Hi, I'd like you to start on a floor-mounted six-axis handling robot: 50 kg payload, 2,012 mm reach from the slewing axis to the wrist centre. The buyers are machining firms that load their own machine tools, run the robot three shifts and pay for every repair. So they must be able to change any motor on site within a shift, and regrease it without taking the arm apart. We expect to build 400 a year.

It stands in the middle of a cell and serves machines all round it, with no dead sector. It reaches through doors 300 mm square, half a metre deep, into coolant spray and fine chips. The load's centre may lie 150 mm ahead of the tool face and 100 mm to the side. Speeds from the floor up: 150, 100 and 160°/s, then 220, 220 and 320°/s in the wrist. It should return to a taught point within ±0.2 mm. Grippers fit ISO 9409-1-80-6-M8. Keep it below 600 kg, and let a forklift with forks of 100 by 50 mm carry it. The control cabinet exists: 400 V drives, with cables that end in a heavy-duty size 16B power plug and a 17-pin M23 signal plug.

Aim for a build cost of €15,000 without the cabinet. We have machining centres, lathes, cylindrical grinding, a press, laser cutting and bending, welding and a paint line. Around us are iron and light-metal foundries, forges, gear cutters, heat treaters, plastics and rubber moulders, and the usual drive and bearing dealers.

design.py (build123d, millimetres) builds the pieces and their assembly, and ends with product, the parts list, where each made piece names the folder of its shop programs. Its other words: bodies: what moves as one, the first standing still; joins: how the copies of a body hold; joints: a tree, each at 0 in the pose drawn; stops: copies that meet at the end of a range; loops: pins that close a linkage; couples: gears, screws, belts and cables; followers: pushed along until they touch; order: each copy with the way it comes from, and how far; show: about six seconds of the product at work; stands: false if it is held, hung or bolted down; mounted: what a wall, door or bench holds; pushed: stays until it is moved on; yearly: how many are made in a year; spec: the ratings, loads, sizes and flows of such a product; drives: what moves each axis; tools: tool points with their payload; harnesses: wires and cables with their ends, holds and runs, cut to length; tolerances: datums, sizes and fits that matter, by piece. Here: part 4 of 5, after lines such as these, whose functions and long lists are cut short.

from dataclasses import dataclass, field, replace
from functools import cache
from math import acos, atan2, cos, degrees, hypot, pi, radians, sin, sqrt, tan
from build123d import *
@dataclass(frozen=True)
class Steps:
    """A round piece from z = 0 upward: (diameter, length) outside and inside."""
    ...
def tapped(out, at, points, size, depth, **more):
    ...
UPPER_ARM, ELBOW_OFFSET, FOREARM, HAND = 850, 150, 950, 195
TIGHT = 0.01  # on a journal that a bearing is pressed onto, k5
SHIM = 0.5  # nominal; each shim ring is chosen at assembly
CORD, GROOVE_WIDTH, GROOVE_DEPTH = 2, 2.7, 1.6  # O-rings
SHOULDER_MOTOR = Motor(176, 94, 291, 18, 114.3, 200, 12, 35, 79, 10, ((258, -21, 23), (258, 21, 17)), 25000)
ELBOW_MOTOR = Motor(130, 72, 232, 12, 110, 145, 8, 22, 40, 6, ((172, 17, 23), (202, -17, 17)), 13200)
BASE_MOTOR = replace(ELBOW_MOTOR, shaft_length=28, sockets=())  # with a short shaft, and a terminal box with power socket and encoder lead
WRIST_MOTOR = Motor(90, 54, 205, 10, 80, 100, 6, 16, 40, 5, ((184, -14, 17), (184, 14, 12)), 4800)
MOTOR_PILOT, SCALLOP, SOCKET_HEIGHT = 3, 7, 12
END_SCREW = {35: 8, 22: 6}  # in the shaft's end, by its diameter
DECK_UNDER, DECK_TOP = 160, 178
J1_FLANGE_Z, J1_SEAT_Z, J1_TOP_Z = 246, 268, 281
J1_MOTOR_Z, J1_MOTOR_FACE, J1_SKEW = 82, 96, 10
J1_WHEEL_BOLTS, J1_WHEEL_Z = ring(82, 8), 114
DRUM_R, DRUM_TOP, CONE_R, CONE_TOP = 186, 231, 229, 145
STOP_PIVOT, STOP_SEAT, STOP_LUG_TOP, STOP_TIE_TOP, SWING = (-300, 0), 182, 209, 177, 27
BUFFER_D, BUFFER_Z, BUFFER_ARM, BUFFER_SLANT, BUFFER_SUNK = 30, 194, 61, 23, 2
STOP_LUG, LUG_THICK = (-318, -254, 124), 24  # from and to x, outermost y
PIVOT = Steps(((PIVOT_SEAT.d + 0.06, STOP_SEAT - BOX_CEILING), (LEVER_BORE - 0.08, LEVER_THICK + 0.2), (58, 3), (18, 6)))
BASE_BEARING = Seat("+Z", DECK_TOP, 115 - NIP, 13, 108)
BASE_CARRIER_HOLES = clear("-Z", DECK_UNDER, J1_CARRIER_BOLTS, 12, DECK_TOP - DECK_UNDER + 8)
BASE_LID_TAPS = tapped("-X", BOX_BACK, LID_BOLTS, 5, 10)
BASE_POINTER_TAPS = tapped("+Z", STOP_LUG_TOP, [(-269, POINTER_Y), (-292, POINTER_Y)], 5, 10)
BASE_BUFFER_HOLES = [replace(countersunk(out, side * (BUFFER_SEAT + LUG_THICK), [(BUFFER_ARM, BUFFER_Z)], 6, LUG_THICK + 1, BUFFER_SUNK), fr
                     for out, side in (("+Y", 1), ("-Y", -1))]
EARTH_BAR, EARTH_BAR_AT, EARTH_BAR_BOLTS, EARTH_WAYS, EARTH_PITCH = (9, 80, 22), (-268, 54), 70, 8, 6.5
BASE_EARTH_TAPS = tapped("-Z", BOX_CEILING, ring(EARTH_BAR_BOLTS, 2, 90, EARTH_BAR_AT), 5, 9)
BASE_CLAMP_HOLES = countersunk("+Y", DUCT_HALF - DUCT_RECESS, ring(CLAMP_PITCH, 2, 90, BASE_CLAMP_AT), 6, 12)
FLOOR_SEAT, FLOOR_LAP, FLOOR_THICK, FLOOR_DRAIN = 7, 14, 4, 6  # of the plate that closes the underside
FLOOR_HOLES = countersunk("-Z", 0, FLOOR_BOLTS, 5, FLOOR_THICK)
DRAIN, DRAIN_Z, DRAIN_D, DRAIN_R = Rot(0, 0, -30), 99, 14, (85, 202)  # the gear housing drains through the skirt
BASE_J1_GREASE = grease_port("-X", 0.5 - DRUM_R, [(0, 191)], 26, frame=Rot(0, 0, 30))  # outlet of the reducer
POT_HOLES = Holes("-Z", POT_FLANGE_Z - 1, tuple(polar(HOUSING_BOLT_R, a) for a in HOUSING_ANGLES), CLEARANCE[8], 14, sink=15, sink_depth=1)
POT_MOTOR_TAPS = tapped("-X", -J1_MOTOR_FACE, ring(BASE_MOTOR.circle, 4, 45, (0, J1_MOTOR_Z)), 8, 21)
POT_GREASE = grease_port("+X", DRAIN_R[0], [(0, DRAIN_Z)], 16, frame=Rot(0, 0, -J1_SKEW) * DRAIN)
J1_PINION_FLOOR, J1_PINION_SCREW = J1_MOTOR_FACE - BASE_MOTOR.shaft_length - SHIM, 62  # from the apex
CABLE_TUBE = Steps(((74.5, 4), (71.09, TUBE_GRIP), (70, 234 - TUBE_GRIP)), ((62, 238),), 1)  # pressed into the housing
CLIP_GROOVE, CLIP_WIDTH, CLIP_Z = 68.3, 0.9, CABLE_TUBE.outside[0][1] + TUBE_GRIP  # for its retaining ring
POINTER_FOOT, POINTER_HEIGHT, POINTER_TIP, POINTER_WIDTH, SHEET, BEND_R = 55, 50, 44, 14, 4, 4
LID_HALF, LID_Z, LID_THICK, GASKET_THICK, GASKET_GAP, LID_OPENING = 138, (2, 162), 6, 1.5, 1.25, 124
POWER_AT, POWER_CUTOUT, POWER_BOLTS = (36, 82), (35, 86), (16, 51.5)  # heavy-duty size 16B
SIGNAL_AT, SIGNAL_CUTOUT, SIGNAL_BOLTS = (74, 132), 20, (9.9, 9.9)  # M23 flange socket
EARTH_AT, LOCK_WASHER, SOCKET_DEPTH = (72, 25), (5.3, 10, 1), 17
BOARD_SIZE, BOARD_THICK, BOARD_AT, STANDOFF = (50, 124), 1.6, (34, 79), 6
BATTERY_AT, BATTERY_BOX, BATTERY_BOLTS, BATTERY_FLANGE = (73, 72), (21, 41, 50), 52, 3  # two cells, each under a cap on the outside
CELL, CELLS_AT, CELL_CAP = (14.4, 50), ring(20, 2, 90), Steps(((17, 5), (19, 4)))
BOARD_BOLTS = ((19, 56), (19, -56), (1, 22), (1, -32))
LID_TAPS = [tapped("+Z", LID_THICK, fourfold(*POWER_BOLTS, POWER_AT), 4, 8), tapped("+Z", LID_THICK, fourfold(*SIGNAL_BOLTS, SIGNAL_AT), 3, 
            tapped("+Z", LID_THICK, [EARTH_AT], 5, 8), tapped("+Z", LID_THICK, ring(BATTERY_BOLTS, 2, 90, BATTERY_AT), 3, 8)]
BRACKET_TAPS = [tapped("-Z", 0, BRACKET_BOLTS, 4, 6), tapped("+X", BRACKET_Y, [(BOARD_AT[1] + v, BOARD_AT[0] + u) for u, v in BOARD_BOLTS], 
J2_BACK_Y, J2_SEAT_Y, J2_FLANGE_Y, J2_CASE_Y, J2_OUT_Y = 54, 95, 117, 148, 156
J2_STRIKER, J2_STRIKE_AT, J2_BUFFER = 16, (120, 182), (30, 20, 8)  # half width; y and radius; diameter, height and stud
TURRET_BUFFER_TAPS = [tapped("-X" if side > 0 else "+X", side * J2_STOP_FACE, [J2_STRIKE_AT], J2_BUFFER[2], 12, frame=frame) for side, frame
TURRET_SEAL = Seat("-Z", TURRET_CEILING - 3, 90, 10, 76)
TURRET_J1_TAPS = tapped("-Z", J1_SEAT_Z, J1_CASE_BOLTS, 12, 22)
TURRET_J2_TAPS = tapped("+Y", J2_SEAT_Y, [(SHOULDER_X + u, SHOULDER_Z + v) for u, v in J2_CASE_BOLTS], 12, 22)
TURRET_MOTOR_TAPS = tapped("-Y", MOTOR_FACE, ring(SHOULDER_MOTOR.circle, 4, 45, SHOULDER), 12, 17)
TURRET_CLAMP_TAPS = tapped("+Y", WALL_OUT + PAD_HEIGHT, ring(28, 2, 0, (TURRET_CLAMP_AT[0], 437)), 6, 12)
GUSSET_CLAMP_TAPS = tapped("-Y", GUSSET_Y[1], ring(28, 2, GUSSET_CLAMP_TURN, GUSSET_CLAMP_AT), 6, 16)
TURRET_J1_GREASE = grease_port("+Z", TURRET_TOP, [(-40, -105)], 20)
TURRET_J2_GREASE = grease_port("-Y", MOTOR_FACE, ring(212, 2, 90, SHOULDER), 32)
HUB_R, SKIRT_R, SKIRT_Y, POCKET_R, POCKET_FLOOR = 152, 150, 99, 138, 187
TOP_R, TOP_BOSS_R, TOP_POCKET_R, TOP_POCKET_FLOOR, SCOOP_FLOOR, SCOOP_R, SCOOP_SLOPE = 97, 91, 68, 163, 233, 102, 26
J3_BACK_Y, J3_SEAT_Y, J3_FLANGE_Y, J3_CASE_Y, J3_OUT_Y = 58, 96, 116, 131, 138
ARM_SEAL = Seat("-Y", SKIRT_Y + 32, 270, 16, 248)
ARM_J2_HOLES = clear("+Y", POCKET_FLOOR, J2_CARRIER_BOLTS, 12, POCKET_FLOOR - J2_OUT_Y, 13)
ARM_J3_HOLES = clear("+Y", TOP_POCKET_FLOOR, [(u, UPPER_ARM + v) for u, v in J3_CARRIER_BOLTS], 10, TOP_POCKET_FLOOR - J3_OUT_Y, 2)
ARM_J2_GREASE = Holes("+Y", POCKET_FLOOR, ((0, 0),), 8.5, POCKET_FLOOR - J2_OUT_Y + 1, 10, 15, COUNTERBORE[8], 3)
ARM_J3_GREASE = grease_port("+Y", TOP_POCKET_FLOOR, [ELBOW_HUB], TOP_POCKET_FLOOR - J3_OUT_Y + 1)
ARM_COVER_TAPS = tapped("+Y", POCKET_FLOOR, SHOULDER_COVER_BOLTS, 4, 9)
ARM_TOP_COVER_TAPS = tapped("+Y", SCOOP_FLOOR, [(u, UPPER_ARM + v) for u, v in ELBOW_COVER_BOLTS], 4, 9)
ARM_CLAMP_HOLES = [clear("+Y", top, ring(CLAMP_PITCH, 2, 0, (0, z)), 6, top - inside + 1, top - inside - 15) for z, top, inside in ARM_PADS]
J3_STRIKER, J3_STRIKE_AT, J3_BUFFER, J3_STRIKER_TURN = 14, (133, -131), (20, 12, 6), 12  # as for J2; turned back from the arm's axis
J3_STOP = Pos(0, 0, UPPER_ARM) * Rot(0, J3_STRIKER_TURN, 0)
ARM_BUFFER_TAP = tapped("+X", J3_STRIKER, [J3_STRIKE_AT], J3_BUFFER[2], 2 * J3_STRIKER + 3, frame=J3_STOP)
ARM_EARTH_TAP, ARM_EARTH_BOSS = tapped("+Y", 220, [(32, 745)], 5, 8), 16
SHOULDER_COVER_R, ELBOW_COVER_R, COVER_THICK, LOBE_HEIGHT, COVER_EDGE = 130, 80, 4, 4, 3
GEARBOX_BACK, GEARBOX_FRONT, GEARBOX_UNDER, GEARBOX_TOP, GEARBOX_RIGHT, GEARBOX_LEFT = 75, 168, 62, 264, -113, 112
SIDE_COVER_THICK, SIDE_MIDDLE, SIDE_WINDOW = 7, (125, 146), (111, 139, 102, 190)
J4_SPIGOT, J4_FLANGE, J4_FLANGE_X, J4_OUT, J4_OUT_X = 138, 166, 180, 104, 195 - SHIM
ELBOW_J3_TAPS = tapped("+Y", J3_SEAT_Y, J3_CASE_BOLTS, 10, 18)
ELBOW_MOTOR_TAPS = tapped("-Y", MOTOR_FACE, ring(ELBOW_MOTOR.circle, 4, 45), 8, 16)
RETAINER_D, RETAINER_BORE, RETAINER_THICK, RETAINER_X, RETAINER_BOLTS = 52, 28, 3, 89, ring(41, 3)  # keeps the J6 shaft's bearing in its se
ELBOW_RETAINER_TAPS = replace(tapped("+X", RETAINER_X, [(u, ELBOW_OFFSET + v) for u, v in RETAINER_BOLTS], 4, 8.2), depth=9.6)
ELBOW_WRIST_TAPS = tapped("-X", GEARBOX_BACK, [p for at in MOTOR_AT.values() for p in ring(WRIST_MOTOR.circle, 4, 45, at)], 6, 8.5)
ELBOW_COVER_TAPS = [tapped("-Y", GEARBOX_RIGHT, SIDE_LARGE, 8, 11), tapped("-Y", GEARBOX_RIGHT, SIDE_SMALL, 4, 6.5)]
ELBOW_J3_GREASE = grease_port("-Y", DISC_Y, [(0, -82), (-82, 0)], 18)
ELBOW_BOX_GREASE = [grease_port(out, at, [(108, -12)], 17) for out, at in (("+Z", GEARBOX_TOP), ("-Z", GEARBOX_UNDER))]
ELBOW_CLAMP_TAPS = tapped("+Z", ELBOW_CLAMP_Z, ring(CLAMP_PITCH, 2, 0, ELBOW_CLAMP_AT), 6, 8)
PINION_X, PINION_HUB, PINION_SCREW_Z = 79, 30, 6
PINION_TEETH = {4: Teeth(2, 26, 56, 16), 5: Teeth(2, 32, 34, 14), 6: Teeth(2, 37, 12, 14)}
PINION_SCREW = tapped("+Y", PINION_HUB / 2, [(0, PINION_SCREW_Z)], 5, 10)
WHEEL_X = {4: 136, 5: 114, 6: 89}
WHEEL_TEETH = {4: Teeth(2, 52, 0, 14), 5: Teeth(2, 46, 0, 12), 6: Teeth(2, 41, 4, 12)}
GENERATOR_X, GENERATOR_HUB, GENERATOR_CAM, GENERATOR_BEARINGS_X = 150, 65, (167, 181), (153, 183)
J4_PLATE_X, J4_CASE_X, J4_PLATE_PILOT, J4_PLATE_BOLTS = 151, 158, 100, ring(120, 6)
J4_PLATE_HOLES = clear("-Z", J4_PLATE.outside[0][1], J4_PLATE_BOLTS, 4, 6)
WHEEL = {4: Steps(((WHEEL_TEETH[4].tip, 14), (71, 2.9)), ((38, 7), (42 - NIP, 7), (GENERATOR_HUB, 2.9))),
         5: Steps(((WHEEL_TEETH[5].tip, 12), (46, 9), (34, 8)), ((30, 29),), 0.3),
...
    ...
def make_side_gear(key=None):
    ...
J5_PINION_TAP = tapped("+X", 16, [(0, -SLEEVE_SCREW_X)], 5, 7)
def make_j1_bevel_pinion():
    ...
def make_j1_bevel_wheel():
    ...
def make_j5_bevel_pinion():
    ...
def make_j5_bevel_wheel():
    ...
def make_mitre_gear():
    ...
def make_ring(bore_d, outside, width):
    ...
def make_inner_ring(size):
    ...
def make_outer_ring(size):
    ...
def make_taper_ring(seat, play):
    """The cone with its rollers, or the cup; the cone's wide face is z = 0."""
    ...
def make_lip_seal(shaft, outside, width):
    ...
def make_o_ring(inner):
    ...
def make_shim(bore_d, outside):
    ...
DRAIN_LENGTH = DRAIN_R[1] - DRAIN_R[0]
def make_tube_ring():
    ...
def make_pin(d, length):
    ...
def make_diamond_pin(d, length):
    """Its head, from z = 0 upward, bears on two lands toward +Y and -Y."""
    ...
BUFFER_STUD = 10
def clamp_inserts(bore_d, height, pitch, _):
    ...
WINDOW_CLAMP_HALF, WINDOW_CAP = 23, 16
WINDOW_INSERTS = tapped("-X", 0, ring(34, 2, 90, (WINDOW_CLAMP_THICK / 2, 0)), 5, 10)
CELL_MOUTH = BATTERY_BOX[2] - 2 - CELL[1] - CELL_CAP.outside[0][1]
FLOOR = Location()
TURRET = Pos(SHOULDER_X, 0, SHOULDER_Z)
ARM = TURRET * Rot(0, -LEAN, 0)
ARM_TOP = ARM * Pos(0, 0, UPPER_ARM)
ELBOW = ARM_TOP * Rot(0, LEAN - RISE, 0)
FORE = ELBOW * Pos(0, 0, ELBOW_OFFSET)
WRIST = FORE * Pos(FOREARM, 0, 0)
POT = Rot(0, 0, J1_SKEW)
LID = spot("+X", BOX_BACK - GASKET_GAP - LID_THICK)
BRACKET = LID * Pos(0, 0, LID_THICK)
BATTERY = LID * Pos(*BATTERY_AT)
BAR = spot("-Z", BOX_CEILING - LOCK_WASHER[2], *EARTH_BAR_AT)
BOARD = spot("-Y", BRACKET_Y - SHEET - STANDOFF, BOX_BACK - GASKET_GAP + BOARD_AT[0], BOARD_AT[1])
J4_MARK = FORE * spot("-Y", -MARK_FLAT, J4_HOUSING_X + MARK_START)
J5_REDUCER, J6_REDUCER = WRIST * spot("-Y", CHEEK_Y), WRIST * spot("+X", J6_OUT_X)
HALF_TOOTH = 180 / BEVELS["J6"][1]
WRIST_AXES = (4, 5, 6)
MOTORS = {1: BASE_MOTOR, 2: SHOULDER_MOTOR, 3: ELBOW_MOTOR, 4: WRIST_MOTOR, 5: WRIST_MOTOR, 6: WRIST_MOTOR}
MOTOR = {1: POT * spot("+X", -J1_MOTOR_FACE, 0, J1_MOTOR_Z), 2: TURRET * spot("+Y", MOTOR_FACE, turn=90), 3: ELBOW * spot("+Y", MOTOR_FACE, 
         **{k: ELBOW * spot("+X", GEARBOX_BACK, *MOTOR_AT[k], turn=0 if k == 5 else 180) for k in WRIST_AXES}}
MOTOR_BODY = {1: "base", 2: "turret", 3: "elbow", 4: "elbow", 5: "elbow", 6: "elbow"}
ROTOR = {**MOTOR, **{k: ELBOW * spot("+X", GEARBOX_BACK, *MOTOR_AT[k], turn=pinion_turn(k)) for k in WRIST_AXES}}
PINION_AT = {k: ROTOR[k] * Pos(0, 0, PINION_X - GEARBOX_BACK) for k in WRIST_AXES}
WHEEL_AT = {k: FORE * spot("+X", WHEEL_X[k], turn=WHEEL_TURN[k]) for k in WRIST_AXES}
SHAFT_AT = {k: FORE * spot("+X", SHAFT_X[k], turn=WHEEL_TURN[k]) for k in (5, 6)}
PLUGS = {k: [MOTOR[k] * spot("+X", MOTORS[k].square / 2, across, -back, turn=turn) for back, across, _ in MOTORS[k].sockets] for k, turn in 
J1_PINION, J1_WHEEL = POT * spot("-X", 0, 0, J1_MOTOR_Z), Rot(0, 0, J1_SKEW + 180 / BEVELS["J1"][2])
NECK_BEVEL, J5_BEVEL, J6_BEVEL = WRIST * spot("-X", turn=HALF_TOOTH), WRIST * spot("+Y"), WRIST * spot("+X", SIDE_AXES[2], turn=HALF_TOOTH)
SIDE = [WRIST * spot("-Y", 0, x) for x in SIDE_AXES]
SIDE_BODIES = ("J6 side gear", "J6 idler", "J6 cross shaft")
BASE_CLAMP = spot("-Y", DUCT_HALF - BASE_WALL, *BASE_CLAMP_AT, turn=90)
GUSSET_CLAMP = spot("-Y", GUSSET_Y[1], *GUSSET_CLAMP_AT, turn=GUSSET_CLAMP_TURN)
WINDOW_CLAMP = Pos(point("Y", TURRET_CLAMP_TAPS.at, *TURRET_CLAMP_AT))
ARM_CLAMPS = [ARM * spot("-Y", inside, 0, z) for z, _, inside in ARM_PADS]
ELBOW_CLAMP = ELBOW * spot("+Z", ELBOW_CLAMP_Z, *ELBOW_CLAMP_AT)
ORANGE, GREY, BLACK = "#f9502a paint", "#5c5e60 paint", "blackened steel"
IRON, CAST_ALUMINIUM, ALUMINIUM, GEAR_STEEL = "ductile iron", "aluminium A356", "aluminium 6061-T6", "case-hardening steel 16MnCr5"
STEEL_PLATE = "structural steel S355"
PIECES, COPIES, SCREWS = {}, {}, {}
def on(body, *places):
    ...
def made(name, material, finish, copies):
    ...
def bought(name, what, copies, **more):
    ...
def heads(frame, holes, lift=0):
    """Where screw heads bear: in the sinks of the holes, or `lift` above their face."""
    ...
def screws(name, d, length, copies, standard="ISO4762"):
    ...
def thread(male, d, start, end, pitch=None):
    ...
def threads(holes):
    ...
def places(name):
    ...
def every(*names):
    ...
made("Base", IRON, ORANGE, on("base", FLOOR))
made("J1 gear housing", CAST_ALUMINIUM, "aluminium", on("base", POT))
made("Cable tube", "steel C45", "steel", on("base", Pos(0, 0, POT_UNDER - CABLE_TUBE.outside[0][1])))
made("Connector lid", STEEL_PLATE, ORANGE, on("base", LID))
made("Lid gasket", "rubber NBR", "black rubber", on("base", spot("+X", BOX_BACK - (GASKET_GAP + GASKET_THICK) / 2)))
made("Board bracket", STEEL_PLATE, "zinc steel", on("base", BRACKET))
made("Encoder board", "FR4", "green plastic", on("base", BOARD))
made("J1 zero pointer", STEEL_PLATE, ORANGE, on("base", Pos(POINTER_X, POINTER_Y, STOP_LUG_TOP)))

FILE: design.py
made("Stop lever", "alloy steel 42CrMo4", ORANGE, on("stop lever", Pos(*STOP_PIVOT, STOP_SEAT)))
made("Turret", IRON, ORANGE, on("turret", FLOOR))
made("Upper arm", IRON, ORANGE, on("upper arm", ARM))
made("Shoulder cover", ALUMINIUM, ORANGE, on("upper arm", ARM * Pos(0, POCKET_FLOOR, 0)))
made("Elbow hub cover", ALUMINIUM, ORANGE, on("upper arm", ARM_TOP * Pos(0, SCOOP_FLOOR, 0)))
made("Elbow housing", IRON, ORANGE, on("elbow", ELBOW))
made("Elbow side cover", ALUMINIUM, ORANGE, on("elbow", ELBOW * Pos(0, GEARBOX_RIGHT, 0)))
made("J4 housing", "steel C45", ORANGE, on("elbow", FORE * spot("+X", J4_HOUSING_X)))
made("J4 zero mark", STEEL_PLATE, ORANGE, on("elbow", J4_MARK))
made("J5 drive tube", "alloy steel 42CrMo4", "steel", on("J5 shaft", SHAFT_AT[5]))
made("J6 drive shaft", "alloy steel 42CrMo4", "steel", on("J6 shaft", SHAFT_AT[6]))
made("Forearm hub", "steel C45", ORANGE, on("forearm", FORE * spot("+X", FOREARM_HUB_X)))
made("Forearm", CAST_ALUMINIUM, ORANGE, on("forearm", FORE))
made("Wrist body", CAST_ALUMINIUM, ORANGE, on("forearm", WRIST))
made("J5 bearing plate", "steel C45", ORANGE, on("forearm", J5_BEVEL * Pos(0, 0, BEARING_PLATE_Y)))
made("J5 pinion sleeve", "alloy steel 42CrMo4", "steel", on("J5 pinion", WRIST * spot("+X", SLEEVE_X, turn=-HALF_TOOTH)))
made("J6 pinion shaft", "alloy steel 42CrMo4", "steel", on("J6 pinion", WRIST * spot("+X", PINION_SHAFT_X, turn=-HALF_TOOTH)))
made("Wrist cheek", CAST_ALUMINIUM, ORANGE, on("hand", WRIST))
made("Wrist head", CAST_ALUMINIUM, ORANGE, on("hand", WRIST))
made("Wrist cover", ALUMINIUM, ORANGE, on("hand", WRIST * Pos(0, CASE_OUT, 0)))
made("Side gear shaft", "alloy steel 42CrMo4", "steel", [(SIDE_BODIES[k], SIDE[k] * Pos(0, 0, MITRE_NOSE)) for k in (0, 2)])
IDLER_Z = MITRE_NOSE + SIDE_SHAFT.length - IDLER_SHAFT.length
made("Idler shaft", "alloy steel 42CrMo4", "steel", on("J6 idler", SIDE[1] * Pos(0, 0, IDLER_Z)))
made("Tool flange", "alloy steel 42CrMo4", BLACK, on("flange", WRIST * spot("+X", HAND - TOOL_FLANGE.length)))
made("J4 spindle", "alloy steel 42CrMo4", "steel", on("forearm", FORE * spot("+X", J4_OUT_X - SPINDLE_NOSE)))
made("J6 bearing holder", "steel C45", "steel", on("hand", J6_BEVEL * Pos(0, 0, MITRE_BACK)))
made("J6 zero mark", STEEL_PLATE, ORANGE, on("hand", WRIST * spot("-Y", J6_MARK_Y, J6_MARK_AT)))
made("Stop pivot", "alloy steel 42CrMo4", ORANGE, on("base", Pos(*STOP_PIVOT, STOP_SEAT - PIVOT.outside[0][1])))
made("Stop buffer", STEEL_PLATE, ORANGE, on("base", *[heads(FLOOR, holes)[0] * spot("-Z", -LUG_THICK) for holes in BASE_BUFFER_HOLES]))
made("Floor plate", STEEL_PLATE, ORANGE, on("base", Pos(0, 0, FLOOR_SEAT - GASKET_GAP - FLOOR_THICK)))
made("Floor gasket", "rubber NBR", "black rubber", on("base", Pos(0, 0, FLOOR_SEAT - (GASKET_GAP + GASKET_THICK) / 2)))
made("J1 wheel shim", "stainless steel 304", "steel", on("J1 input", J1_WHEEL * Pos(0, 0, J1_WHEEL_Z - SHIM)))
made("J4 bearing plate", "steel C45", "steel", on("elbow", FORE * spot("+X", J4_PLATE_X)))
made("Trunnion sleeve", "bearing steel 100Cr6", "steel", on("forearm", WRIST * spot("+Y", TRUNNION_Y[0])))
made("J6 bearing retainer", STEEL_PLATE, "steel", on("elbow", FORE * spot("+X", RETAINER_X)))

# Motors, each with its stator, rotor, brake and encoder
MOTOR_PARTS = {"case": (0.22, GREY), "stator": (0.42, "copper"), "rotor": (0.22, "steel"), "brake": (0.12, BLACK), "encoder": (0.02, "black plastic")}
for name, axes, rating in (("J1 motor", [1], "4 kW 12.7 N m with terminal box"), ("J2 motor", [2], "5 kW 23.9 N m"), ("J3 motor", [3], "4 kW 12.7 N m"),
                           ("Wrist motor", WRIST_AXES, "1.2 kW 4 N m")):
    m = MOTORS[axes[0]]
    for part, (share, finish) in MOTOR_PARTS.items():
        copies = [(f"J{k} rotor", ROTOR[k]) if part == "rotor" else (MOTOR_BODY[k], MOTOR[k]) for k in axes]
        bought(f"{name} {part}", f"AC servo motor, frame {m.square}, 400 V {rating}, 5000 rpm at most, shaft seal, 24 V brake, absolute encoder", copies, finish=finish, grams=round(share * m.grams))
    PIECES[f"{name} case"]["threads"] = [thread(True, d, (m.square / 2, v, -back), (m.square / 2 + SOCKET_HEIGHT, v, -back), 1) for back, v, d in m.sockets]
    if m.shaft in END_SCREW:
        PIECES[f"{name} rotor"]["threads"] = threads(tapped("+Z", m.shaft_length, [(0, 0)], END_SCREW[m.shaft], 19))
# Power and encoder plugs differ in shell and in pins: name, axes, which socket, pins
PLUG_KINDS = (("Main motor plug", (2, 3), 0, 8), ("Main encoder plug", (2, 3), 1, 12), ("Wrist motor plug", WRIST_AXES, 0, 7), ("Wrist encoder plug", WRIST_AXES, 1, 8))
for name, axes, which, pins in PLUG_KINDS:
    d = MOTORS[axes[0]].sockets[which][2]
    bought(name, f"M{d} angle plug, {pins} pins, " + ("630 V, leading earth", "screened")[which], [(MOTOR_BODY[k], PLUGS[k][which]) for k in axes],
           finish="#333436 paint", grams=5 * d, threads=[thread(False, d, (0, 0, 2), (0, 0, SOCKET_HEIGHT), 1)])

# Reducers
# Their torques and masses are those of the size named; pilots and bolt circles follow no one supplier's drawing
RV200, RV380, RV125 = "hollow cycloidal reducer 200C, 35:1", "cycloidal reducer 380N, 162:1", "cycloidal reducer 125N with output seal, 121:1"
SHG40, RV25 = "hollow strain wave reducer without output bearing, size 40, 50:1", "cycloidal reducer 25N with output seal, 41:1"
J2_INPUT, J2_INPUT_SEAT, J3_INPUT, J3_INPUT_SEAT = Steps(((54, 77), (29, 44))), 118, Steps(((38, 39), (22, 64))), 85
J5_INPUT = Steps(((TIGHT_JOURNAL, 34), (15, 25), (22, 20), (16, 18)))
J6_INPUT = Steps(((TIGHT_JOURNAL, 23), (15, 20), (22, 20), (13, 10), (10 + TIGHT, 8)))
bought("J1 reducer case", RV200, on("turret", FLOOR), finish=ORANGE, grams=17000)
bought("J1 reducer carrier", RV200, on("base", FLOOR), finish="steel", grams=37000, threads=threads(J1_CARRIER_TAPS))
bought("J1 centre gear", RV200, on("J1 input", J1_WHEEL), finish="steel", grams=2400, threads=threads(J1_GEAR_TAPS))
bought("J2 reducer case", RV380, on("turret", TURRET), finish=BLACK, grams=11000)
bought("J2 reducer carrier", RV380, on("upper arm", ARM), finish="steel", grams=30000, threads=threads(J2_CARRIER_TAPS))
bought("J2 input gear", RV380, on("J2 rotor", ROTOR[2]), finish="steel", grams=1000)
bought("J3 reducer case", RV125, on("elbow", ELBOW), finish=ORANGE, grams=4900)
bought("J3 reducer carrier", RV125, on("upper arm", ARM_TOP), finish="steel", grams=9000, threads=threads(J3_CARRIER_TAPS))
bought("J3 input gear", RV125, on("J3 rotor", ROTOR[3]), finish="steel", grams=400)
bought("J4 reducer case", SHG40, on("elbow", FORE), finish="steel", grams=1900, threads=threads(J4_PLATE_TAPS))
bought("J4 reducer output", SHG40, on("forearm", FORE), finish="steel", grams=1000, threads=threads(J4_OUT_TAPS))
bought("J4 wave generator", SHG40, on("J4 input", FORE), finish="steel", grams=900, threads=threads(J4_GENERATOR_TAPS))
bought("Wrist reducer case", RV25, on("hand", J5_REDUCER, J6_REDUCER), finish=GREY, grams=1400)
bought("Wrist reducer carrier", RV25, [("forearm", J5_REDUCER), ("flange", J6_REDUCER)], finish="steel", grams=2250, threads=threads(SMALL_CARRIER_TAPS))
bought("J5 input shaft", RV25, on("J5 input", J5_BEVEL), finish="steel", grams=150)
bought("J6 input shaft", RV25, on("J6 input", J6_BEVEL), finish="steel", grams=130)

# Gears, from a gear cutter with their hubs and bores to order: the spur gears ground, for up to 16 m/s, the bevels in lapped pairs; and keys and pins
SPUR = "case-hardened spur gear, ground to ISO 1328 grade 5, module {0.module}, {0.count} teeth"
for k, wheel_body in zip(WRIST_AXES, ("J4 input", "J5 shaft", "J6 shaft")):
    bought(f"J{k} pinion", SPUR.format(PINION_TEETH[k]), on(f"J{k} rotor", PINION_AT[k]), material=GEAR_STEEL, threads=threads(PINION_SCREW))
    bought(f"J{k} wheel", SPUR.format(WHEEL_TEETH[k]), on(wheel_body, WHEEL_AT[k]), material=GEAR_STEEL, threads=threads(WHEEL_SCREW[k]) if k in WHEEL_SCREW else [])
bought("Side gear", SPUR.format(SIDE_TEETH) + ", with keyway", [(SIDE_BODIES[k], SIDE[k] * Pos(0, 0, SIDE_GEAR_Z)) for k in (0, 2)], material=GEAR_STEEL)
bought("Idler gear", SPUR.format(SIDE_TEETH), on("J6 idler", SIDE[1] * Pos(0, 0, SIDE_GEAR_Z) * Rot(0, 0, 180 / SIDE_TEETH.count)), material=GEAR_STEEL)
bought("J1 bevel pinion", "hardened bevel pinion, module 3, 16 teeth", on("J1 rotor", J1_PINION), material=GEAR_STEEL)
bought("J1 bevel wheel", "hardened bevel wheel, module 3, 48 teeth", on("J1 input", J1_WHEEL * Pos(0, 0, J1_MOTOR_Z)), material=GEAR_STEEL)
bought("J5 bevel pinion", "hardened bevel pinion, module 2, 20 teeth", on("J5 pinion", NECK_BEVEL), material=GEAR_STEEL, threads=threads(J5_PINION_TAP))
bought("J5 bevel wheel", "hardened bevel wheel, module 2, 40 teeth", on("J5 input", J5_BEVEL), material=GEAR_STEEL)
MITRES = [("J6 pinion", NECK_BEVEL), ("J6 centre mitre", SIDE[0]), ("J6 cross shaft", SIDE[2]), ("J6 input", J6_BEVEL)]
bought("Mitre gear", "hardened mitre gear, module 2, 20 teeth", MITRES, material=GEAR_STEEL)
bought("Dowel", "ISO2338 6x16", on("hand", WRIST * spot("+Y", CHEEK_Y - 8, *TONGUE_DOWEL[0])))
bought("Collar dowel", "hardened dowel pin 8 m6 x 20, to ISO 8734", on("forearm", *heads(WRIST, BODY_DOWEL, -10)), material="bearing steel 100Cr6")
bought("Flange dowel", "hardened diamond locating pin 4 x 10, shank r6, head e8", on("flange", J6_REDUCER * Pos(*CARRIER_DOWEL[0], -DIAMOND_HEAD)), material="tool steel O1")
bought("Cover dowel", "ISO2338 4x10", on("hand", *heads(WRIST, HEAD_COVER_DOWELS, -6)))
for name, key, shafts in (("J5 key", WHEEL_KEY[5], COPIES["J5 drive tube"]), ("J6 key", WHEEL_KEY[6], COPIES["J6 drive shaft"]), ("Mitre key", MITRE_KEY, MITRES),
                          ("J5 bevel key", J5_BEVEL_KEY, COPIES["J5 input shaft"]), ("Side gear key", SIDE_GEAR_KEY, COPIES["Side gear shaft"])):
    bought(name, f"parallel key DIN 6885 A {key.width}x{key.width}x{key.length}", [(body, place * key_seat(key)) for body, place in shafts], material="steel C45")

# Ball bearings with C3 play, sealed but for the wave generator's: size, place, the shaft in it and the housing round it
BEARING_SEATS = [
    ("6818", Pos(0, 0, DECK_TOP - BASE_BEARING.depth), "J1 centre gear-1", "Base-1"),
    ("6002", FORE * spot("+X", SHAFT_X[6]), "J6 drive shaft-1", "Elbow housing-1"),
    ("6806", FORE * spot("+X", WHEEL_X[4] + WHEEL[4].inside[0][1]), "J5 drive tube-1", "J4 wheel-1"),
    ("6813", FORE * spot("+X", GENERATOR_BEARINGS_X[0]), "J4 wave generator-1", "J4 bearing plate-1"),
    ("6708", FORE * spot("+X", GENERATOR_BEARINGS_X[1]), "J4 wave generator-1", "J4 reducer output-1"),
    ("6205", WRIST * spot("-X", NECK_X + BODY_NECK_SEAT.depth - SHIM), "J5 pinion sleeve-1", "Wrist body-1"),
    ("6205", WRIST * spot("+X", NECK_X + 4 + SHIM), "J5 pinion sleeve-1", "Wrist body-1"),
    ("6801", WRIST * spot("-X", -MITRE_BACK), "J6 pinion shaft-1", "J5 bevel pinion-1"),
    ("6001", J5_BEVEL * Pos(0, 0, BEARING_PLATE_Y), "J5 input shaft-1", "J5 bearing plate-1"),
    ("6812", WRIST * spot("+Y", TRUNNION_Y[0]), "Trunnion sleeve-1", "Wrist head-1"),
    ("6005", SIDE[0] * Pos(0, 0, SHIM - BODY_SIDE_WAY.at), "Side gear shaft-1", "Wrist body-1"),
    ("6005", SIDE[2] * Pos(0, 0, SHIM - HEAD_SIDE_WAY.at), "Side gear shaft-2", "Wrist head-1"),
    ("6901", SIDE[1] * Pos(0, 0, IDLER_Z), "Idler shaft-1", "Wrist head-1"),
    *[("6901", place * Pos(0, 0, -CASE_OUT), shaft, "Wrist cover-1") for place, shaft in zip(SIDE, ("Side gear shaft-1", "Idler shaft-1", "Side gear shaft-2"))],
    ("6901", J6_BEVEL * Pos(0, 0, MITRE_BACK), "J6 input shaft-1", "J6 bearing holder-1"),
    ("6000", J6_REDUCER * spot("-Z"), "J6 input shaft-1", "Wrist reducer carrier-2"),
]


def body_of(copy):
    name, _, number = copy.rpartition("-")
    return COPIES[name][int(number) - 1][0]


# Every ring is pressed, but for these: the trunnion's sleeve and the generator's front bearing float,
# the idler slides into the wrist head with both its bearings on, and the wrist cover slides over its three
PUSH_FITS = (("6812", "Trunnion sleeve-1"), ("6708", "J4 reducer output-1"), ("6901", "Wrist head-1"), ("6901", "Wrist cover-1"))
JOINS = []
for size, (bore_d, outside, width, _) in BEARINGS.items():
    seats = [seat for seat in BEARING_SEATS if seat[0] == size]
    kind = f"open ball bearing {size}" if size in OPEN_BEARINGS else f"sealed ball bearing {size}-2RS"
    what = f"BEARING {size}" if bore_d <= 25 else f"{kind}, {bore_d}x{outside}x{width}"
    for part, column in (("inner", 2), ("outer", 3)):
        name = f"Bearing {size} {part} ring"
        bought(name, what, [(body_of(seat[column]), seat[1]) for seat in seats], material="bearing steel 100Cr6")
        JOINS += [[copy, seat[column], "press"] for copy, seat in zip(every(name), seats) if (size, seat[column]) not in PUSH_FITS]
TAPERS = [FORE * spot("+X", J4_OUT_X + SHIM), FORE * spot("-X", J4_OUT_X + J4_SPINDLE.outside[1][1])]
for name, seat in (("Bearing 32916 inner ring", "J4 spindle-1"), ("Bearing 32916 outer ring", "J4 housing-1")):
    bought(name, "taper roller bearing 32916, {}x{}x{}".format(*TAPER), on(body_of(seat), *TAPERS), material="bearing steel 100Cr6")
    JOINS += [[copy, seat, "press"] for copy in every(name)]
bought("Pinion shaft bush", "sintered bronze bush 12x16x10", COPIES["J5 pinion sleeve"], material="sintered bronze")
# Shims set each bevel pair's mesh, each shaft's end play and the preload of the forearm's bearings
for name, copies in {
    "Sleeve shim": on("forearm", WRIST * spot("+X", NECK_X + 4), WRIST * spot("-X", NECK_X + BODY_NECK_SEAT.depth)) + on("hand", J6_BEVEL * Pos(0, 0, MITRE_BACK - SHIM)),
    "Mitre shim": [("forearm", SIDE[0] * Pos(0, 0, -BODY_SIDE_WAY.at)), ("hand", SIDE[2] * Pos(0, 0, -HEAD_SIDE_WAY.at))],
    "Cover shim": on("hand", *[place * Pos(0, 0, BEARINGS["6901"][2] - CASE_OUT) for place in SIDE]),
    "J1 pinion shim": on("J1 rotor", J1_PINION * Pos(0, 0, J1_PINION_FLOOR)),
    "J4 shim": on("forearm", FORE * spot("+X", J4_OUT_X)),
}.items():
    bought(name, "shim ring DIN 988 {}x{}x{}".format(*SHIMS[name], SHIM), copies, material="spring steel")
bought("Tube ring", "light single-turn spiral retaining ring for a 70 shaft, 0.8 thick", on("base", places("Cable tube")[0] * Pos(0, 0, CLIP_Z)), material="spring steel", flexible=True)

# Seals and grease plugs
for name, body, place, housing in (("J1 seal", "base", spot("-Z", DRUM_TOP - 1), "Base-1"), ("Cable tube seal", "turret", spot("-Z", TURRET_SEAL.at + TURRET_SEAL.depth), "Turret-1"),
                                   ("J2 seal", "upper arm", ARM * spot("+Y", ARM_SEAL.at + 1), "Upper arm-1"),
                                   ("J4 seal", "elbow", FORE * spot("-X", J4_HOUSING_X + J4_HOUSING.length), "J4 housing-1"),
                                   ("J5 tube seal", "forearm", places("J4 spindle")[0] * spot("-Z", J4_SPINDLE.length - SPINDLE_NOSE), "J4 spindle-1"),
                                   ("J6 shaft seal", "J5 shaft", SHAFT_AT[5] * spot("-Z", LONG_SHAFT[5].inside[0][1]), "J5 drive tube-1"),
                                   ("J5 seal", "hand", WRIST * spot("-Y", HEAD_TRUNNION_SEAT.at), "Wrist head-1")):
    bought(name, "radial lip seal DIN 3760 {}x{}x{}".format(*SEALS[name]), on(body, place), material="rubber FKM", finish="black rubber")
    JOINS.append([f"{name}-1", housing, "press"])  # seals, bush and pins are drawn without the oversize that they are sold with
SUNK = GROOVE_DEPTH / 2
for name, copies in {
    "J1 case O-ring": on("turret", Pos(0, 0, J1_SEAT_Z - SUNK)),
    "J1 carrier O-ring": on("base", Pos(0, 0, DECK_TOP + SUNK)),
    "J2 case O-ring": on("turret", TURRET * spot("+Y", J2_SEAT_Y + SUNK)),
    "J2 carrier O-ring": on("upper arm", ARM * spot("+Y", J2_OUT_Y - SUNK)),
    "J3 case O-ring": on("elbow", ELBOW * spot("+Y", J3_SEAT_Y + SUNK)),
    "J3 carrier O-ring": on("upper arm", ELBOW * spot("+Y", J3_OUT_Y - SUNK)),
    "J4 case O-ring": on("elbow", FORE * spot("+X", GEARBOX_FRONT + SUNK), FORE * spot("+X", J4_FLANGE_X - SUNK)),
    "Wrist carrier O-ring": on("forearm", J5_REDUCER * Pos(0, 0, -SUNK)),
    "J1 carrier outer O-ring": on("base", Pos(0, 0, DECK_TOP + SUNK)),
    "J1 housing O-ring": on("base", Pos(0, 0, DECK_UNDER - SUNK)),
    "Carrier centre O-ring": on("upper arm", ARM * spot("+Y", J2_OUT_Y - SUNK), ELBOW * spot("+Y", J3_OUT_Y - SUNK)) + on("flange", J6_REDUCER * Pos(0, 0, -SUNK)),
    "Bearing plate O-ring": on("forearm", WRIST * spot("+Y", WRIST_DISC_Y[1] + SUNK)),
    "Wrist case O-ring": on("hand", *[place * Pos(0, 0, SMALL_RING_Z) for place in places("Wrist reducer case")]),
    **{name: [(MOTOR_BODY[k], MOTOR[k] * Pos(0, 0, -SUNK)) for k in axes]
       for name, axes in (("J2 motor O-ring", [2]), ("Main motor O-ring", [1, 3]), ("Wrist motor O-ring", WRIST_AXES))},
}.items():
    bought(name, f"ORING {O_RINGS[name]}x{CORD}", copies)
for name, cover in zip(OVAL_RINGS, ("Elbow side cover", "Wrist cover")):
    bought(name, f"O-ring {OVAL_RINGS[name][0]} x {CORD}, laid in an oval groove", [(body, place * Pos(0, -SUNK, 0)) for body, place in COPIES[cover]],
           material="rubber NBR", finish="black rubber")
# Each grease room has an inlet and an outlet; the J1 bevels are fed from the reducer, down the outside of the cable tube
bought("Drain pipe", f"lubrication extension M10 male and female, {DRAIN_D} x {DRAIN_LENGTH}", on("base", *heads(POT, POT_GREASE)), material="steel C45", finish=ORANGE,
       threads=[thread(True, 10, (0, 0, 0), (0, 0, -8)), thread(False, 10, (0, 0, DRAIN_LENGTH), (0, 0, DRAIN_LENGTH - 11))])
GREASE_PORTS = (("base", POT, replace(POT_GREASE, at=DRAIN_R[1])), ("turret", FLOOR, TURRET_J1_GREASE), ("turret", FLOOR, TURRET_J2_GREASE), ("elbow", ELBOW, ELBOW_J3_GREASE),
                *(("elbow", ELBOW, port) for port in ELBOW_BOX_GREASE), ("base", FLOOR, BASE_J1_GREASE), ("upper arm", ARM, ARM_J2_GREASE), ("upper arm", ARM, ARM_J3_GREASE),
                ("elbow", places("J4 housing")[0], J4_INLET))
WRIST_PORTS = (*(("forearm", WRIST, port) for port in BODY_GREASE), ("hand", WRIST, CHEEK_GREASE), ("forearm", places("J5 bearing plate")[0], BEARING_PLATE_GREASE),
               *(("hand", WRIST, port) for port in HEAD_GREASE), ("flange", places("Tool flange")[0], TOOL_GREASE), ("elbow", places("J4 housing")[0], J4_OUTLET))
for name, ports, d, length in (("Grease plug", GREASE_PORTS, 10, 8), ("Wrist grease plug", WRIST_PORTS, 6, 6)):
    bought(name, f"socket screw plug M{d}, with thread sealant", [(body, place) for body, frame, port in ports for place in heads(frame, port)], material="steel C45",
           finish=ORANGE, threads=[thread(True, d, (0, 0, 0), (0, 0, -length))])

# The buffers of J2 and J3, and the cable clamps, sockets and cells
for name, (d, height, stud), copies in (("J2 buffer", J2_BUFFER, on("turret", *[heads(FLOOR, tap)[0] for tap in TURRET_BUFFER_TAPS])),
                                        ("J3 buffer", J3_BUFFER, on("upper arm", *heads(ARM, ARM_BUFFER_TAP), ARM * J3_STOP * spot("-X", -J3_STRIKER, *J3_STRIKE_AT)))):
    bought(name, f"polyurethane stop buffer {d}x{height} with M{stud} stud", copies, material="TPU", finish="#f9502a plastic",
           threads=[thread(True, stud, (0, 0, 0), (0, 0, -BUFFER_STUD))])
for name, copies, inserts in (("Base clamp", on("base", BASE_CLAMP), True), ("Arm clamp", on("upper arm", *ARM_CLAMPS), True),
                              ("Gusset clamp", on("turret", GUSSET_CLAMP), False), ("Elbow clamp", on("elbow", ELBOW_CLAMP), False)):
    look = {"material": "PA6", "finish": "black plastic" if inserts else "#f9502a plastic"}
    bought(name, f"foot of a block cable clamp, {CLAMPS[name][0]} mm", copies, **look)
    bought(f"{name} cap", f"cap of a block cable clamp, {CLAMPS[name][0]} mm" + ", M6 inserts" * inserts, copies, threads=threads(clamp_inserts(*CLAMPS[name])) * inserts, **look)

bought("Window clamp", "foot of a flanged cable clamp, M5 inserts", on("turret", WINDOW_CLAMP), material="PA6", finish="#f9502a plastic", threads=threads(WINDOW_INSERTS))
bought("Window clamp cap", "cap of a flanged cable clamp", on("turret", WINDOW_CLAMP), material="PA6", finish="#f9502a plastic")
bought("Tube bush", "push-in conduit end bush with a bell mouth, 62 mm", on("base", *[places("Cable tube")[0] * end for end in (spot("-Z"), spot("+Z", CABLE_TUBE.length))]),
       material="PA6", finish="#f9502a plastic")
CAP_THREAD = CELL_CAP.outside[0]
bought("Battery box", "sealed panel holder for two AA cells, with leads", on("base", BATTERY), material="PA6", finish="black plastic",
       threads=[thread(False, CAP_THREAD[0], (*at, CELL_MOUTH), (*at, CELL_MOUTH + 6), 1) for at in CELLS_AT])
bought("Backup cell", "lithium cell ER14505, 3.6 V", on("base", *[BATTERY * Pos(*at, CELL_MOUTH + CAP_THREAD[1]) for at in CELLS_AT]), finish="green plastic", grams=18)
bought("Battery cap", "screw cap of the cell holder, with contact spring and seal", [(body, place * spot("-Z")) for body, place in COPIES["Backup cell"]], material="PA6",
       finish="black plastic", threads=[thread(True, CAP_THREAD[0], (0, 0, CAP_THREAD[1]), (0, 0, 0), 1)])
bought("Earth bar", f"brass earth terminal bar, {EARTH_WAYS} ways", on("base", BAR), material="brass C360")
bought("Power socket", "heavy-duty bulkhead socket 16B, 40 crimp contacts of 16 A and two leading earth contacts, 500 V", on("base", LID * Pos(*POWER_AT)), finish="grey paint", grams=330)
bought("Signal socket", "M23 flange socket, 17 pins", on("base", LID * Pos(*SIGNAL_AT)), finish="nickel", grams=55)
bought("Earth lock washer", "serrated lock washer DIN 6798 A 5.3", on("base", BRACKET * Pos(*EARTH_AT), *heads(FLOOR, BASE_EARTH_TAPS)) + on("upper arm", *heads(ARM, ARM_EARTH_TAP)),
       material="spring steel", finish="zinc steel")
bought("Standoff", "hexagon standoff M3x6, male and female", on("base", *[BOARD * Pos(*at, -STANDOFF) for at in BOARD_BOLTS]), material="brass C360",
       threads=[thread(True, 3, (0, 0, 0), (0, 0, -4)), thread(False, 3, (0, 0, STANDOFF), (0, 0, 1))])

# Screws, set with thread locker: cap screws of class 12.9, countersunk ones of 10.9
screws("J1 case screw", 12, 40, on("turret", *heads(FLOOR, TURRET_J1_TAPS, J1_SEAT_Z - J1_FLANGE_Z)))
screws("J1 carrier screw", 12, 35, on("base", *heads(FLOOR, BASE_CARRIER_HOLES)))
screws("J1 wheel screw", 5, 20, on("J1 input", *heads(J1_WHEEL, J1_GEAR_TAPS, 10)))
screws("J1 housing screw", 8, 20, on("base", *heads(POT, POT_HOLES)))
screws("J1 motor screw", 8, 30, on("base", *heads(POT, POT_MOTOR_TAPS, BASE_MOTOR.flange)))
screws("Lid screw", 5, 16, on("base", *heads(FLOOR, BASE_LID_TAPS, GASKET_GAP + LID_THICK)))
screws("Power socket screw", 4, 10, on("base", *heads(LID, replace(LID_TAPS[0], out="-Z", at=-4))))
screws("Signal socket screw", 3, 8, on("base", *heads(LID, replace(LID_TAPS[1], out="-Z", at=-3))))
screws("Earth screw", 5, 8, on("base", *heads(LID, LID_TAPS[2], LOCK_WASHER[2] + 1)) + on("upper arm", *heads(ARM, ARM_EARTH_TAP, LOCK_WASHER[2] + 1)))
screws("Earth bar screw", 5, 30, on("base", *heads(FLOOR, BASE_EARTH_TAPS, LOCK_WASHER[2] + EARTH_BAR[2])))
screws("Battery box screw", 3, 8, on("base", *heads(LID, replace(LID_TAPS[3], out="-Z", at=-BATTERY_FLANGE))))
screws("Floor screw", 5, 12, on("base", *heads(places("Floor plate")[0], FLOOR_HOLES)), "ISO10642")
screws("J1 input screw", 6, 20, on("J1 rotor", J1_PINION * spot("-Z", J1_PINION_SCREW)))
screws("Bracket screw", 4, 10, on("base", *heads(BRACKET, BRACKET_TAPS[0], LID_THICK)))
screws("Board screw", 3, 5, on("base", *[BOARD * Pos(*at, BOARD_THICK) for at in BOARD_BOLTS]))
screws("Pointer screw", 5, 12, on("base", *heads(FLOOR, BASE_POINTER_TAPS, SHEET)))
screws("Buffer screw", 6, 65, on("base", *[heads(FLOOR, holes, -BUFFER_SUNK)[0] for holes in BASE_BUFFER_HOLES]), "ISO10642")
screws("Base clamp screw", 6, 60, on("base", *heads(FLOOR, BASE_CLAMP_HOLES)), "ISO10642")
screws("J2 case screw", 12, 40, on("turret", *heads(FLOOR, TURRET_J2_TAPS, J2_FLANGE_Y - J2_SEAT_Y)))
screws("J2 carrier screw", 12, 35, on("upper arm", *heads(ARM, ARM_J2_HOLES)))
screws("J2 motor screw", 12, 30, on("turret", *heads(FLOOR, TURRET_MOTOR_TAPS, SHOULDER_MOTOR.flange)))
screws("J2 input screw", 8, 55, on("J2 rotor", ROTOR[2] * Pos(0, 0, J2_INPUT_SEAT)))
screws("Window clamp screw", 6, 25, on("turret", *heads(FLOOR, TURRET_CLAMP_TAPS, WINDOW_CLAMP_THICK)))
screws("Window cap screw", 5, 25, on("turret", *heads(WINDOW_CLAMP, WINDOW_INSERTS, WINDOW_CAP)))
screws("Gusset clamp screw", 6, 35, on("turret", *heads(FLOOR, GUSSET_CLAMP_TAPS, CLAMP_GRIP)))
screws("Arm clamp screw", 6, 60, on("upper arm", *[place for holes in ARM_CLAMP_HOLES for place in heads(ARM, holes)]))
screws("Hub cover screw", 4, 10, on("upper arm", *heads(ARM, ARM_COVER_TAPS, COVER_THICK), *heads(ARM, ARM_TOP_COVER_TAPS, COVER_THICK)), "ISO10642")
screws("J3 case screw", 10, 35, on("elbow", *heads(ELBOW, ELBOW_J3_TAPS, J3_FLANGE_Y - J3_SEAT_Y)))
screws("J3 carrier screw", 10, 40, on("upper arm", *heads(ARM, ARM_J3_HOLES)))
screws("J3 motor screw", 8, 25, on("elbow", *heads(ELBOW, ELBOW_MOTOR_TAPS, ELBOW_MOTOR.flange)))
screws("J3 input screw", 6, 60, on("J3 rotor", ROTOR[3] * Pos(0, 0, J3_INPUT_SEAT)))
screws("Wrist motor screw", 6, 16, on("elbow", *heads(ELBOW, ELBOW_WRIST_TAPS, WRIST_MOTOR.flange)))
screws("Side cover screw", 8, 16, on("elbow", *heads(ELBOW, ELBOW_COVER_TAPS[0], SIDE_COVER_THICK)), "ISO10642")
screws("Side cover small screw", 4, 12, on("elbow", *heads(ELBOW, ELBOW_COVER_TAPS[1], SIDE_COVER_THICK)), "ISO10642")
screws("Elbow clamp screw", 6, 30, on("elbow", *heads(ELBOW, ELBOW_CLAMP_TAPS, CLAMP_GRIP)))
screws("J4 case screw", 5, 45, on("elbow", *heads(places("J4 housing")[0], J4_HOUSING_HOLES)))
screws("J4 mark screw", 4, 12, on("elbow", *heads(places("J4 housing")[0], J4_MARK_TAPS, MARK_SIZE[2])))
screws("J4 wheel screw", 4, 16, on("J4 input", *heads(WHEEL_AT[4], J4_WHEEL_HOLES)))
screws("J4 plate screw", 4, 12, on("elbow", *heads(places("J4 bearing plate")[0], J4_PLATE_HOLES)))
screws("Retainer screw", 4, 10, on("elbow", *heads(ELBOW, ELBOW_RETAINER_TAPS, RETAINER_THICK)), "ISO10642")
screws("Hub screw", 8, 80, on("forearm", *heads(places("Forearm hub")[0], FOREARM_HUB_HOLES)))
screws("Forearm screw", 6, 20, on("forearm", *heads(places("Forearm hub")[0], FOREARM_HUB_TAPS, ROOT_FACE - ROOT_X)))
screws("Collar screw", 8, 35, on("forearm", *heads(WRIST, BODY_COLLAR_TAPS, SPLIT_X - COLLAR_SEAT)))
screws("Bearing plate screw", 6, 25, on("forearm", *heads(WRIST, BODY_PLATE_HOLES)))
screws("J5 carrier screw", 6, 20, on("forearm", *heads(places("J5 bearing plate")[0], BEARING_PLATE_HOLES)))
screws("J5 case screw", 5, 20, on("hand", *heads(WRIST, CHEEK_TAPS, 9.5)))
screws("J6 case screw", 5, 20, on("hand", *heads(WRIST, HEAD_TAPS, 9.5)))
screws("Cheek screw", 8, 25, on("hand", *heads(WRIST, CHEEK_HOLES)))
screws("Wrist cover screw", 5, 20, on("hand", *heads(WRIST, HEAD_COVER_TAPS, WRIST_COVER_THICK)), "ISO10642")
screws("J6 mark screw", 4, 10, on("hand", *heads(WRIST, HEAD_MARK_TAPS, J6_MARK_SIZE[2])))
screws("Tool flange screw", 6, 20, on("flange", *heads(places("Tool flange")[0], TOOL_FLANGE_HOLES)))
screws("Set screw", 5, 8, [*[(f"J{k} rotor", PINION_AT[k] * spot("+Y", WRIST_MOTOR.shaft / 2 + 8, 0, PINION_SCREW_Z)) for k in WRIST_AXES],
                           *[(f"J{k} shaft", WHEEL_AT[k] * spot("+Y", WHEEL_KEY[k].shaft / 2 + 8, *WHEEL_SCREW[k].points[0])) for k in (5, 6)]], "ISO4026")
screws("Sleeve set screw", 5, 6, on("J5 pinion", *heads(NECK_BEVEL, J5_PINION_TAP)), "ISO4026")
for name in ("Hub cover screw", "Side cover screw", "Side cover small screw", "Wrist cover screw", "J4 mark screw", "J6 mark screw", "Pointer screw", "J1 case screw",
             "Lid screw", "Buffer screw", "Base clamp screw", "Window clamp screw", "Window cap screw", "Gusset clamp screw", "Arm clamp screw", "J3 case screw",
             "Forearm screw", "Collar screw", "Bearing plate screw", "Cheek screw"):
    PIECES[name]["finish"] = ORANGE  # their heads are painted with the robot


def placed(name, piece):
    return [place * piece for place in places(name)]


if __name__ == "__main__":
    assembly = Compound(children=[
        *placed("Base", make_base()),  # Base
        *placed("J1 gear housing", make_j1_gear_housing()),  # J1 gear housing
        *placed("Cable tube", make_cable_tube()),  # Cable tube
        *placed("Connector lid", make_connector_lid()),  # Connector lid
        *placed("Lid gasket", make_lid_gasket()),  # Lid gasket
        *placed("Board bracket", make_board_bracket()),  # Board bracket
        *placed("Encoder board", make_encoder_board()),  # Encoder board
        *placed("J1 zero pointer", make_j1_zero_pointer()),  # J1 zero pointer
        *placed("Stop lever", make_stop_lever()),  # Stop lever
        *placed("Turret", make_turret()),  # Turret
        *placed("Upper arm", make_upper_arm()),  # Upper arm
        *placed("Shoulder cover", make_shoulder_cover()),  # Shoulder cover
        *placed("Elbow hub cover", make_elbow_hub_cover()),  # Elbow hub cover
        *placed("Elbow housing", make_elbow_housing()),  # Elbow housing
        *placed("Elbow side cover", make_elbow_side_cover()),  # Elbow side cover
        *placed("J4 housing", make_j4_housing()),  # J4 housing
        *placed("J4 zero mark", make_j4_zero_mark()),  # J4 zero mark
        *placed("J5 drive tube", make_j5_drive_tube()),  # J5 drive tube
        *placed("J6 drive shaft", make_j6_drive_shaft()),  # J6 drive shaft
        *placed("Forearm hub", make_forearm_hub()),  # Forearm hub
        *placed("Forearm", make_forearm()),  # Forearm
        *placed("Wrist body", make_wrist_body()),  # Wrist body
        *placed("J5 bearing plate", make_j5_bearing_plate()),  # J5 bearing plate
        *placed("J5 pinion sleeve", make_j5_pinion_sleeve()),  # J5 pinion sleeve
        *placed("J6 pinion shaft", make_j6_pinion_shaft()),  # J6 pinion shaft
        *placed("Wrist cheek", make_wrist_cheek()),  # Wrist cheek
        *placed("Wrist head", make_wrist_head()),  # Wrist head
        *placed("Wrist cover", make_wrist_cover()),  # Wrist cover
        *placed("Side gear shaft", make_side_gear_shaft()),  # Side gear shaft
        *placed("Idler shaft", make_idler_shaft()),  # Idler shaft
        *placed("Tool flange", make_tool_flange()),  # Tool flange
        *placed("J4 spindle", make_j4_spindle()),  # J4 spindle
        *placed("J6 bearing holder", make_j6_bearing_holder()),  # J6 bearing holder
        *placed("J6 zero mark", make_j6_zero_mark()),  # J6 zero mark
        *placed("Stop pivot", make_stop_pivot()),  # Stop pivot
        *placed("Stop buffer", make_stop_buffer()),  # Stop buffer
        *placed("Floor plate", make_floor_plate()),  # Floor plate
        *placed("Floor gasket", make_floor_gasket()),  # Floor gasket
        *placed("J1 wheel shim", make_j1_wheel_shim()),  # J1 wheel shim
        *placed("J4 bearing plate", make_j4_bearing_plate()),  # J4 bearing plate
        *placed("Trunnion sleeve", make_trunnion_sleeve()),  # Trunnion sleeve
        *placed("J6 bearing retainer", make_j6_bearing_retainer()),  # J6 bearing retainer
        *placed("J1 motor case", make_motor_case(BASE_MOTOR)),  # J1 motor case
        *placed("J1 motor stator", make_motor_stator(BASE_MOTOR)),  # J1 motor stator
        *placed("J1 motor rotor", make_motor_rotor(BASE_MOTOR)),  # J1 motor rotor
        *placed("J1 motor brake", make_motor_brake(BASE_MOTOR)),  # J1 motor brake
        *placed("J1 motor encoder", make_motor_encoder(BASE_MOTOR)),  # J1 motor encoder
        *placed("J2 motor case", make_motor_case(SHOULDER_MOTOR)),  # J2 motor case
        *placed("J2 motor stator", make_motor_stator(SHOULDER_MOTOR)),  # J2 motor stator
        *placed("J2 motor rotor", make_motor_rotor(SHOULDER_MOTOR)),  # J2 motor rotor
        *placed("J2 motor brake", make_motor_brake(SHOULDER_MOTOR)),  # J2 motor brake
        *placed("J2 motor encoder", make_motor_encoder(SHOULDER_MOTOR)),  # J2 motor encoder
        *placed("J3 motor case", make_motor_case(ELBOW_MOTOR)),  # J3 motor case

        *placed("J3 motor stator", make_motor_stator(ELBOW_MOTOR)),  # J3 motor stator
        *placed("J3 motor rotor", make_motor_rotor(ELBOW_MOTOR)),  # J3 motor rotor
        *placed("J3 motor brake", make_motor_brake(ELBOW_MOTOR)),  # J3 motor brake
        *placed("J3 motor encoder", make_motor_encoder(ELBOW_MOTOR)),  # J3 motor encoder
        *placed("Wrist motor case", make_motor_case(WRIST_MOTOR)),  # Wrist motor case
        *placed("Wrist motor stator", make_motor_stator(WRIST_MOTOR)),  # Wrist motor stator
        *placed("Wrist motor rotor", make_motor_rotor(WRIST_MOTOR)),  # Wrist motor rotor
        *placed("Wrist motor brake", make_motor_brake(WRIST_MOTOR)),  # Wrist motor brake
        *placed("Wrist motor encoder", make_motor_encoder(WRIST_MOTOR)),  # Wrist motor encoder
        *placed("Main motor plug", make_angle_plug(ELBOW_MOTOR.sockets[0][2])),  # Main motor plug
        *placed("Main encoder plug", make_angle_plug(ELBOW_MOTOR.sockets[1][2])),  # Main encoder plug
        *placed("Wrist motor plug", make_angle_plug(WRIST_MOTOR.sockets[0][2])),  # Wrist motor plug
        *placed("Wrist encoder plug", make_angle_plug(WRIST_MOTOR.sockets[1][2])),  # Wrist encoder plug
        *placed("J1 reducer case", make_j1_reducer_case()),  # J1 reducer case
        *placed("J1 reducer carrier", make_j1_reducer_carrier()),  # J1 reducer carrier
        *placed("J1 centre gear", make_j1_centre_gear()),  # J1 centre gear
        *placed("J2 reducer case", make_j2_reducer_case()),  # J2 reducer case
        *placed("J2 reducer carrier", make_j2_reducer_carrier()),  # J2 reducer carrier
        *placed("J2 input gear", make_input_gear(SHOULDER_MOTOR, J2_INPUT, J2_INPUT_SEAT)),  # J2 input gear
        *placed("J3 reducer case", make_j3_reducer_case()),  # J3 reducer case
        *placed("J3 reducer carrier", make_j3_reducer_carrier()),  # J3 reducer carrier
        *placed("J3 input gear", make_input_gear(ELBOW_MOTOR, J3_INPUT, J3_INPUT_SEAT)),  # J3 input gear
        *placed("J4 reducer case", make_j4_reducer_case()),  # J4 reducer case
        *placed("J4 reducer output", make_j4_reducer_output()),  # J4 reducer output
        *placed("J4 wave generator", make_j4_wave_generator()),  # J4 wave generator
        *placed("Wrist reducer case", make_wrist_reducer_case()),  # Wrist reducer case
        *placed("Wrist reducer carrier", make_wrist_reducer_carrier()),  # Wrist reducer carrier
        *placed("J5 input shaft", make_input_shaft(J5_INPUT, J5_WHEEL_NOSE, J5_BEVEL_KEY)),  # J5 input shaft
        *placed("J6 input shaft", make_input_shaft(J6_INPUT, MITRE_NOSE, MITRE_KEY)),  # J6 input shaft
        *placed("J4 pinion", make_motor_pinion(4)),  # J4 pinion
        *placed("J4 wheel", make_j4_wheel()),  # J4 wheel
        *placed("J5 pinion", make_motor_pinion(5)),  # J5 pinion
        *placed("J5 wheel", make_keyed_wheel(5)),  # J5 wheel
        *placed("J6 pinion", make_motor_pinion(6)),  # J6 pinion
        *placed("J6 wheel", make_keyed_wheel(6)),  # J6 wheel
        *placed("Side gear", make_side_gear(SIDE_GEAR_KEY)),  # Side gear
        *placed("Idler gear", make_side_gear()),  # Idler gear
        *placed("J1 bevel pinion", make_j1_bevel_pinion()),  # J1 bevel pinion
        *placed("J1 bevel wheel", make_j1_bevel_wheel()),  # J1 bevel wheel
        *placed("J5 bevel pinion", make_j5_bevel_pinion()),  # J5 bevel pinion
        *placed("J5 bevel wheel", make_j5_bevel_wheel()),  # J5 bevel wheel
        *placed("Mitre gear", make_mitre_gear()),  # Mitre gear
        *placed("Dowel", make_pin(6, 16)),  # Dowel
        *placed("Collar dowel", make_pin(8, 20)),  # Collar dowel
        *placed("Flange dowel", make_diamond_pin(4, 10)),  # Flange dowel
        *placed("Cover dowel", make_pin(4, 10)),  # Cover dowel
        *placed("J5 key", make_key(WHEEL_KEY[5])),  # J5 key
        *placed("J6 key", make_key(WHEEL_KEY[6])),  # J6 key
        *placed("Mitre key", make_key(MITRE_KEY)),  # Mitre key
        *placed("J5 bevel key", make_key(J5_BEVEL_KEY)),  # J5 bevel key
        *placed("Side gear key", make_key(SIDE_GEAR_KEY)),  # Side gear key
        *placed("Bearing 6818 inner ring", make_inner_ring("6818")),  # Bearing 6818 inner ring
        *placed("Bearing 6818 outer ring", make_outer_ring("6818")),  # Bearing 6818 outer ring
        *placed("Bearing 6813 inner ring", make_inner_ring("6813")),  # Bearing 6813 inner ring
        *placed("Bearing 6813 outer ring", make_outer_ring("6813")),  # Bearing 6813 outer ring
        *placed("Bearing 6812 inner ring", make_inner_ring("6812")),  # Bearing 6812 inner ring
        *placed("Bearing 6812 outer ring", make_outer_ring("6812")),  # Bearing 6812 outer ring
        *placed("Bearing 6708 inner ring", make_inner_ring("6708")),  # Bearing 6708 inner ring
        *placed("Bearing 6708 outer ring", make_outer_ring("6708")),  # Bearing 6708 outer ring
        *placed("Bearing 6806 inner ring", make_inner_ring("6806")),  # Bearing 6806 inner ring
        *placed("Bearing 6806 outer ring", make_outer_ring("6806")),  # Bearing 6806 outer ring
        *placed("Bearing 6205 inner ring", make_inner_ring("6205")),  # Bearing 6205 inner ring
        *placed("Bearing 6205 outer ring", make_outer_ring("6205")),  # Bearing 6205 outer ring
        *placed("Bearing 6005 inner ring", make_inner_ring("6005")),  # Bearing 6005 inner ring
        *placed("Bearing 6005 outer ring", make_outer_ring("6005")),  # Bearing 6005 outer ring
        *placed("Bearing 6002 inner ring", make_inner_ring("6002")),  # Bearing 6002 inner ring
        *placed("Bearing 6002 outer ring", make_outer_ring("6002")),  # Bearing 6002 outer ring
        *placed("Bearing 6001 inner ring", make_inner_ring("6001")),  # Bearing 6001 inner ring
        *placed("Bearing 6001 outer ring", make_outer_ring("6001")),  # Bearing 6001 outer ring
        *placed("Bearing 6901 inner ring", make_inner_ring("6901")),  # Bearing 6901 inner ring
        *placed("Bearing 6901 outer ring", make_outer_ring("6901")),  # Bearing 6901 outer ring
        *placed("Bearing 6801 inner ring", make_inner_ring("6801")),  # Bearing 6801 inner ring
        *placed("Bearing 6801 outer ring", make_outer_ring("6801")),  # Bearing 6801 outer ring
        *placed("Bearing 6000 inner ring", make_inner_ring("6000")),  # Bearing 6000 inner ring
        *placed("Bearing 6000 outer ring", make_outer_ring("6000")),  # Bearing 6000 outer ring
        *placed("Bearing 32916 inner ring", make_taper_ring(TAPER[0], 0)),  # Bearing 32916 inner ring
        *placed("Bearing 32916 outer ring", make_taper_ring(TAPER[1], 0.05)),  # Bearing 32916 outer ring
        *placed("Pinion shaft bush", make_ring(12.02, 16, 10)),  # Pinion shaft bush
        *placed("Sleeve shim", make_shim(*SHIMS["Sleeve shim"])),  # Sleeve shim
        *placed("Mitre shim", make_shim(*SHIMS["Mitre shim"])),  # Mitre shim
        *placed("Cover shim", make_shim(*SHIMS["Cover shim"])),  # Cover shim
        *placed("J1 pinion shim", make_shim(*SHIMS["J1 pinion shim"])),  # J1 pinion shim
        *placed("J4 shim", make_shim(*SHIMS["J4 shim"])),  # J4 shim
        *placed("Tube ring", make_tube_ring()),  # Tube ring
        *placed("J1 seal", make_lip_seal(*SEALS["J1 seal"])),  # J1 seal
        *placed("Cable tube seal", make_lip_seal(*SEALS["Cable tube seal"])),  # Cable tube seal
        *placed("J2 seal", make_lip_seal(*SEALS["J2 seal"])),  # J2 seal
        *placed("J4 seal", make_lip_seal(*SEALS["J4 seal"])),  # J4 seal
        *placed("J5 tube seal", make_lip_seal(*SEALS["J5 tube seal"])),  # J5 tube seal
        *placed("J6 shaft seal", make_lip_seal(*SEALS["J6 shaft seal"])),  # J6 shaft seal
        *placed("J5 seal", make_lip_seal(*SEALS["J5 seal"])),  # J5 seal
        *placed("J1 case O-ring", make_o_ring(O_RINGS["J1 case O-ring"])),  # J1 case O-ring
        *placed("J1 carrier O-ring", make_o_ring(O_RINGS["J1 carrier O-ring"])),  # J1 carrier O-ring
        *placed("J2 case O-ring", make_o_ring(O_RINGS["J2 case O-ring"])),  # J2 case O-ring
        *placed("J2 carrier O-ring", make_o_ring(O_RINGS["J2 carrier O-ring"])),  # J2 carrier O-ring
        *placed("J3 case O-ring", make_o_ring(O_RINGS["J3 case O-ring"])),  # J3 case O-ring
        *placed("J3 carrier O-ring", make_o_ring(O_RINGS["J3 carrier O-ring"])),  # J3 carrier O-ring
        *placed("J4 case O-ring", make_o_ring(O_RINGS["J4 case O-ring"])),  # J4 case O-ring
        *placed("Wrist carrier O-ring", make_o_ring(O_RINGS["Wrist carrier O-ring"])),  # Wrist carrier O-ring
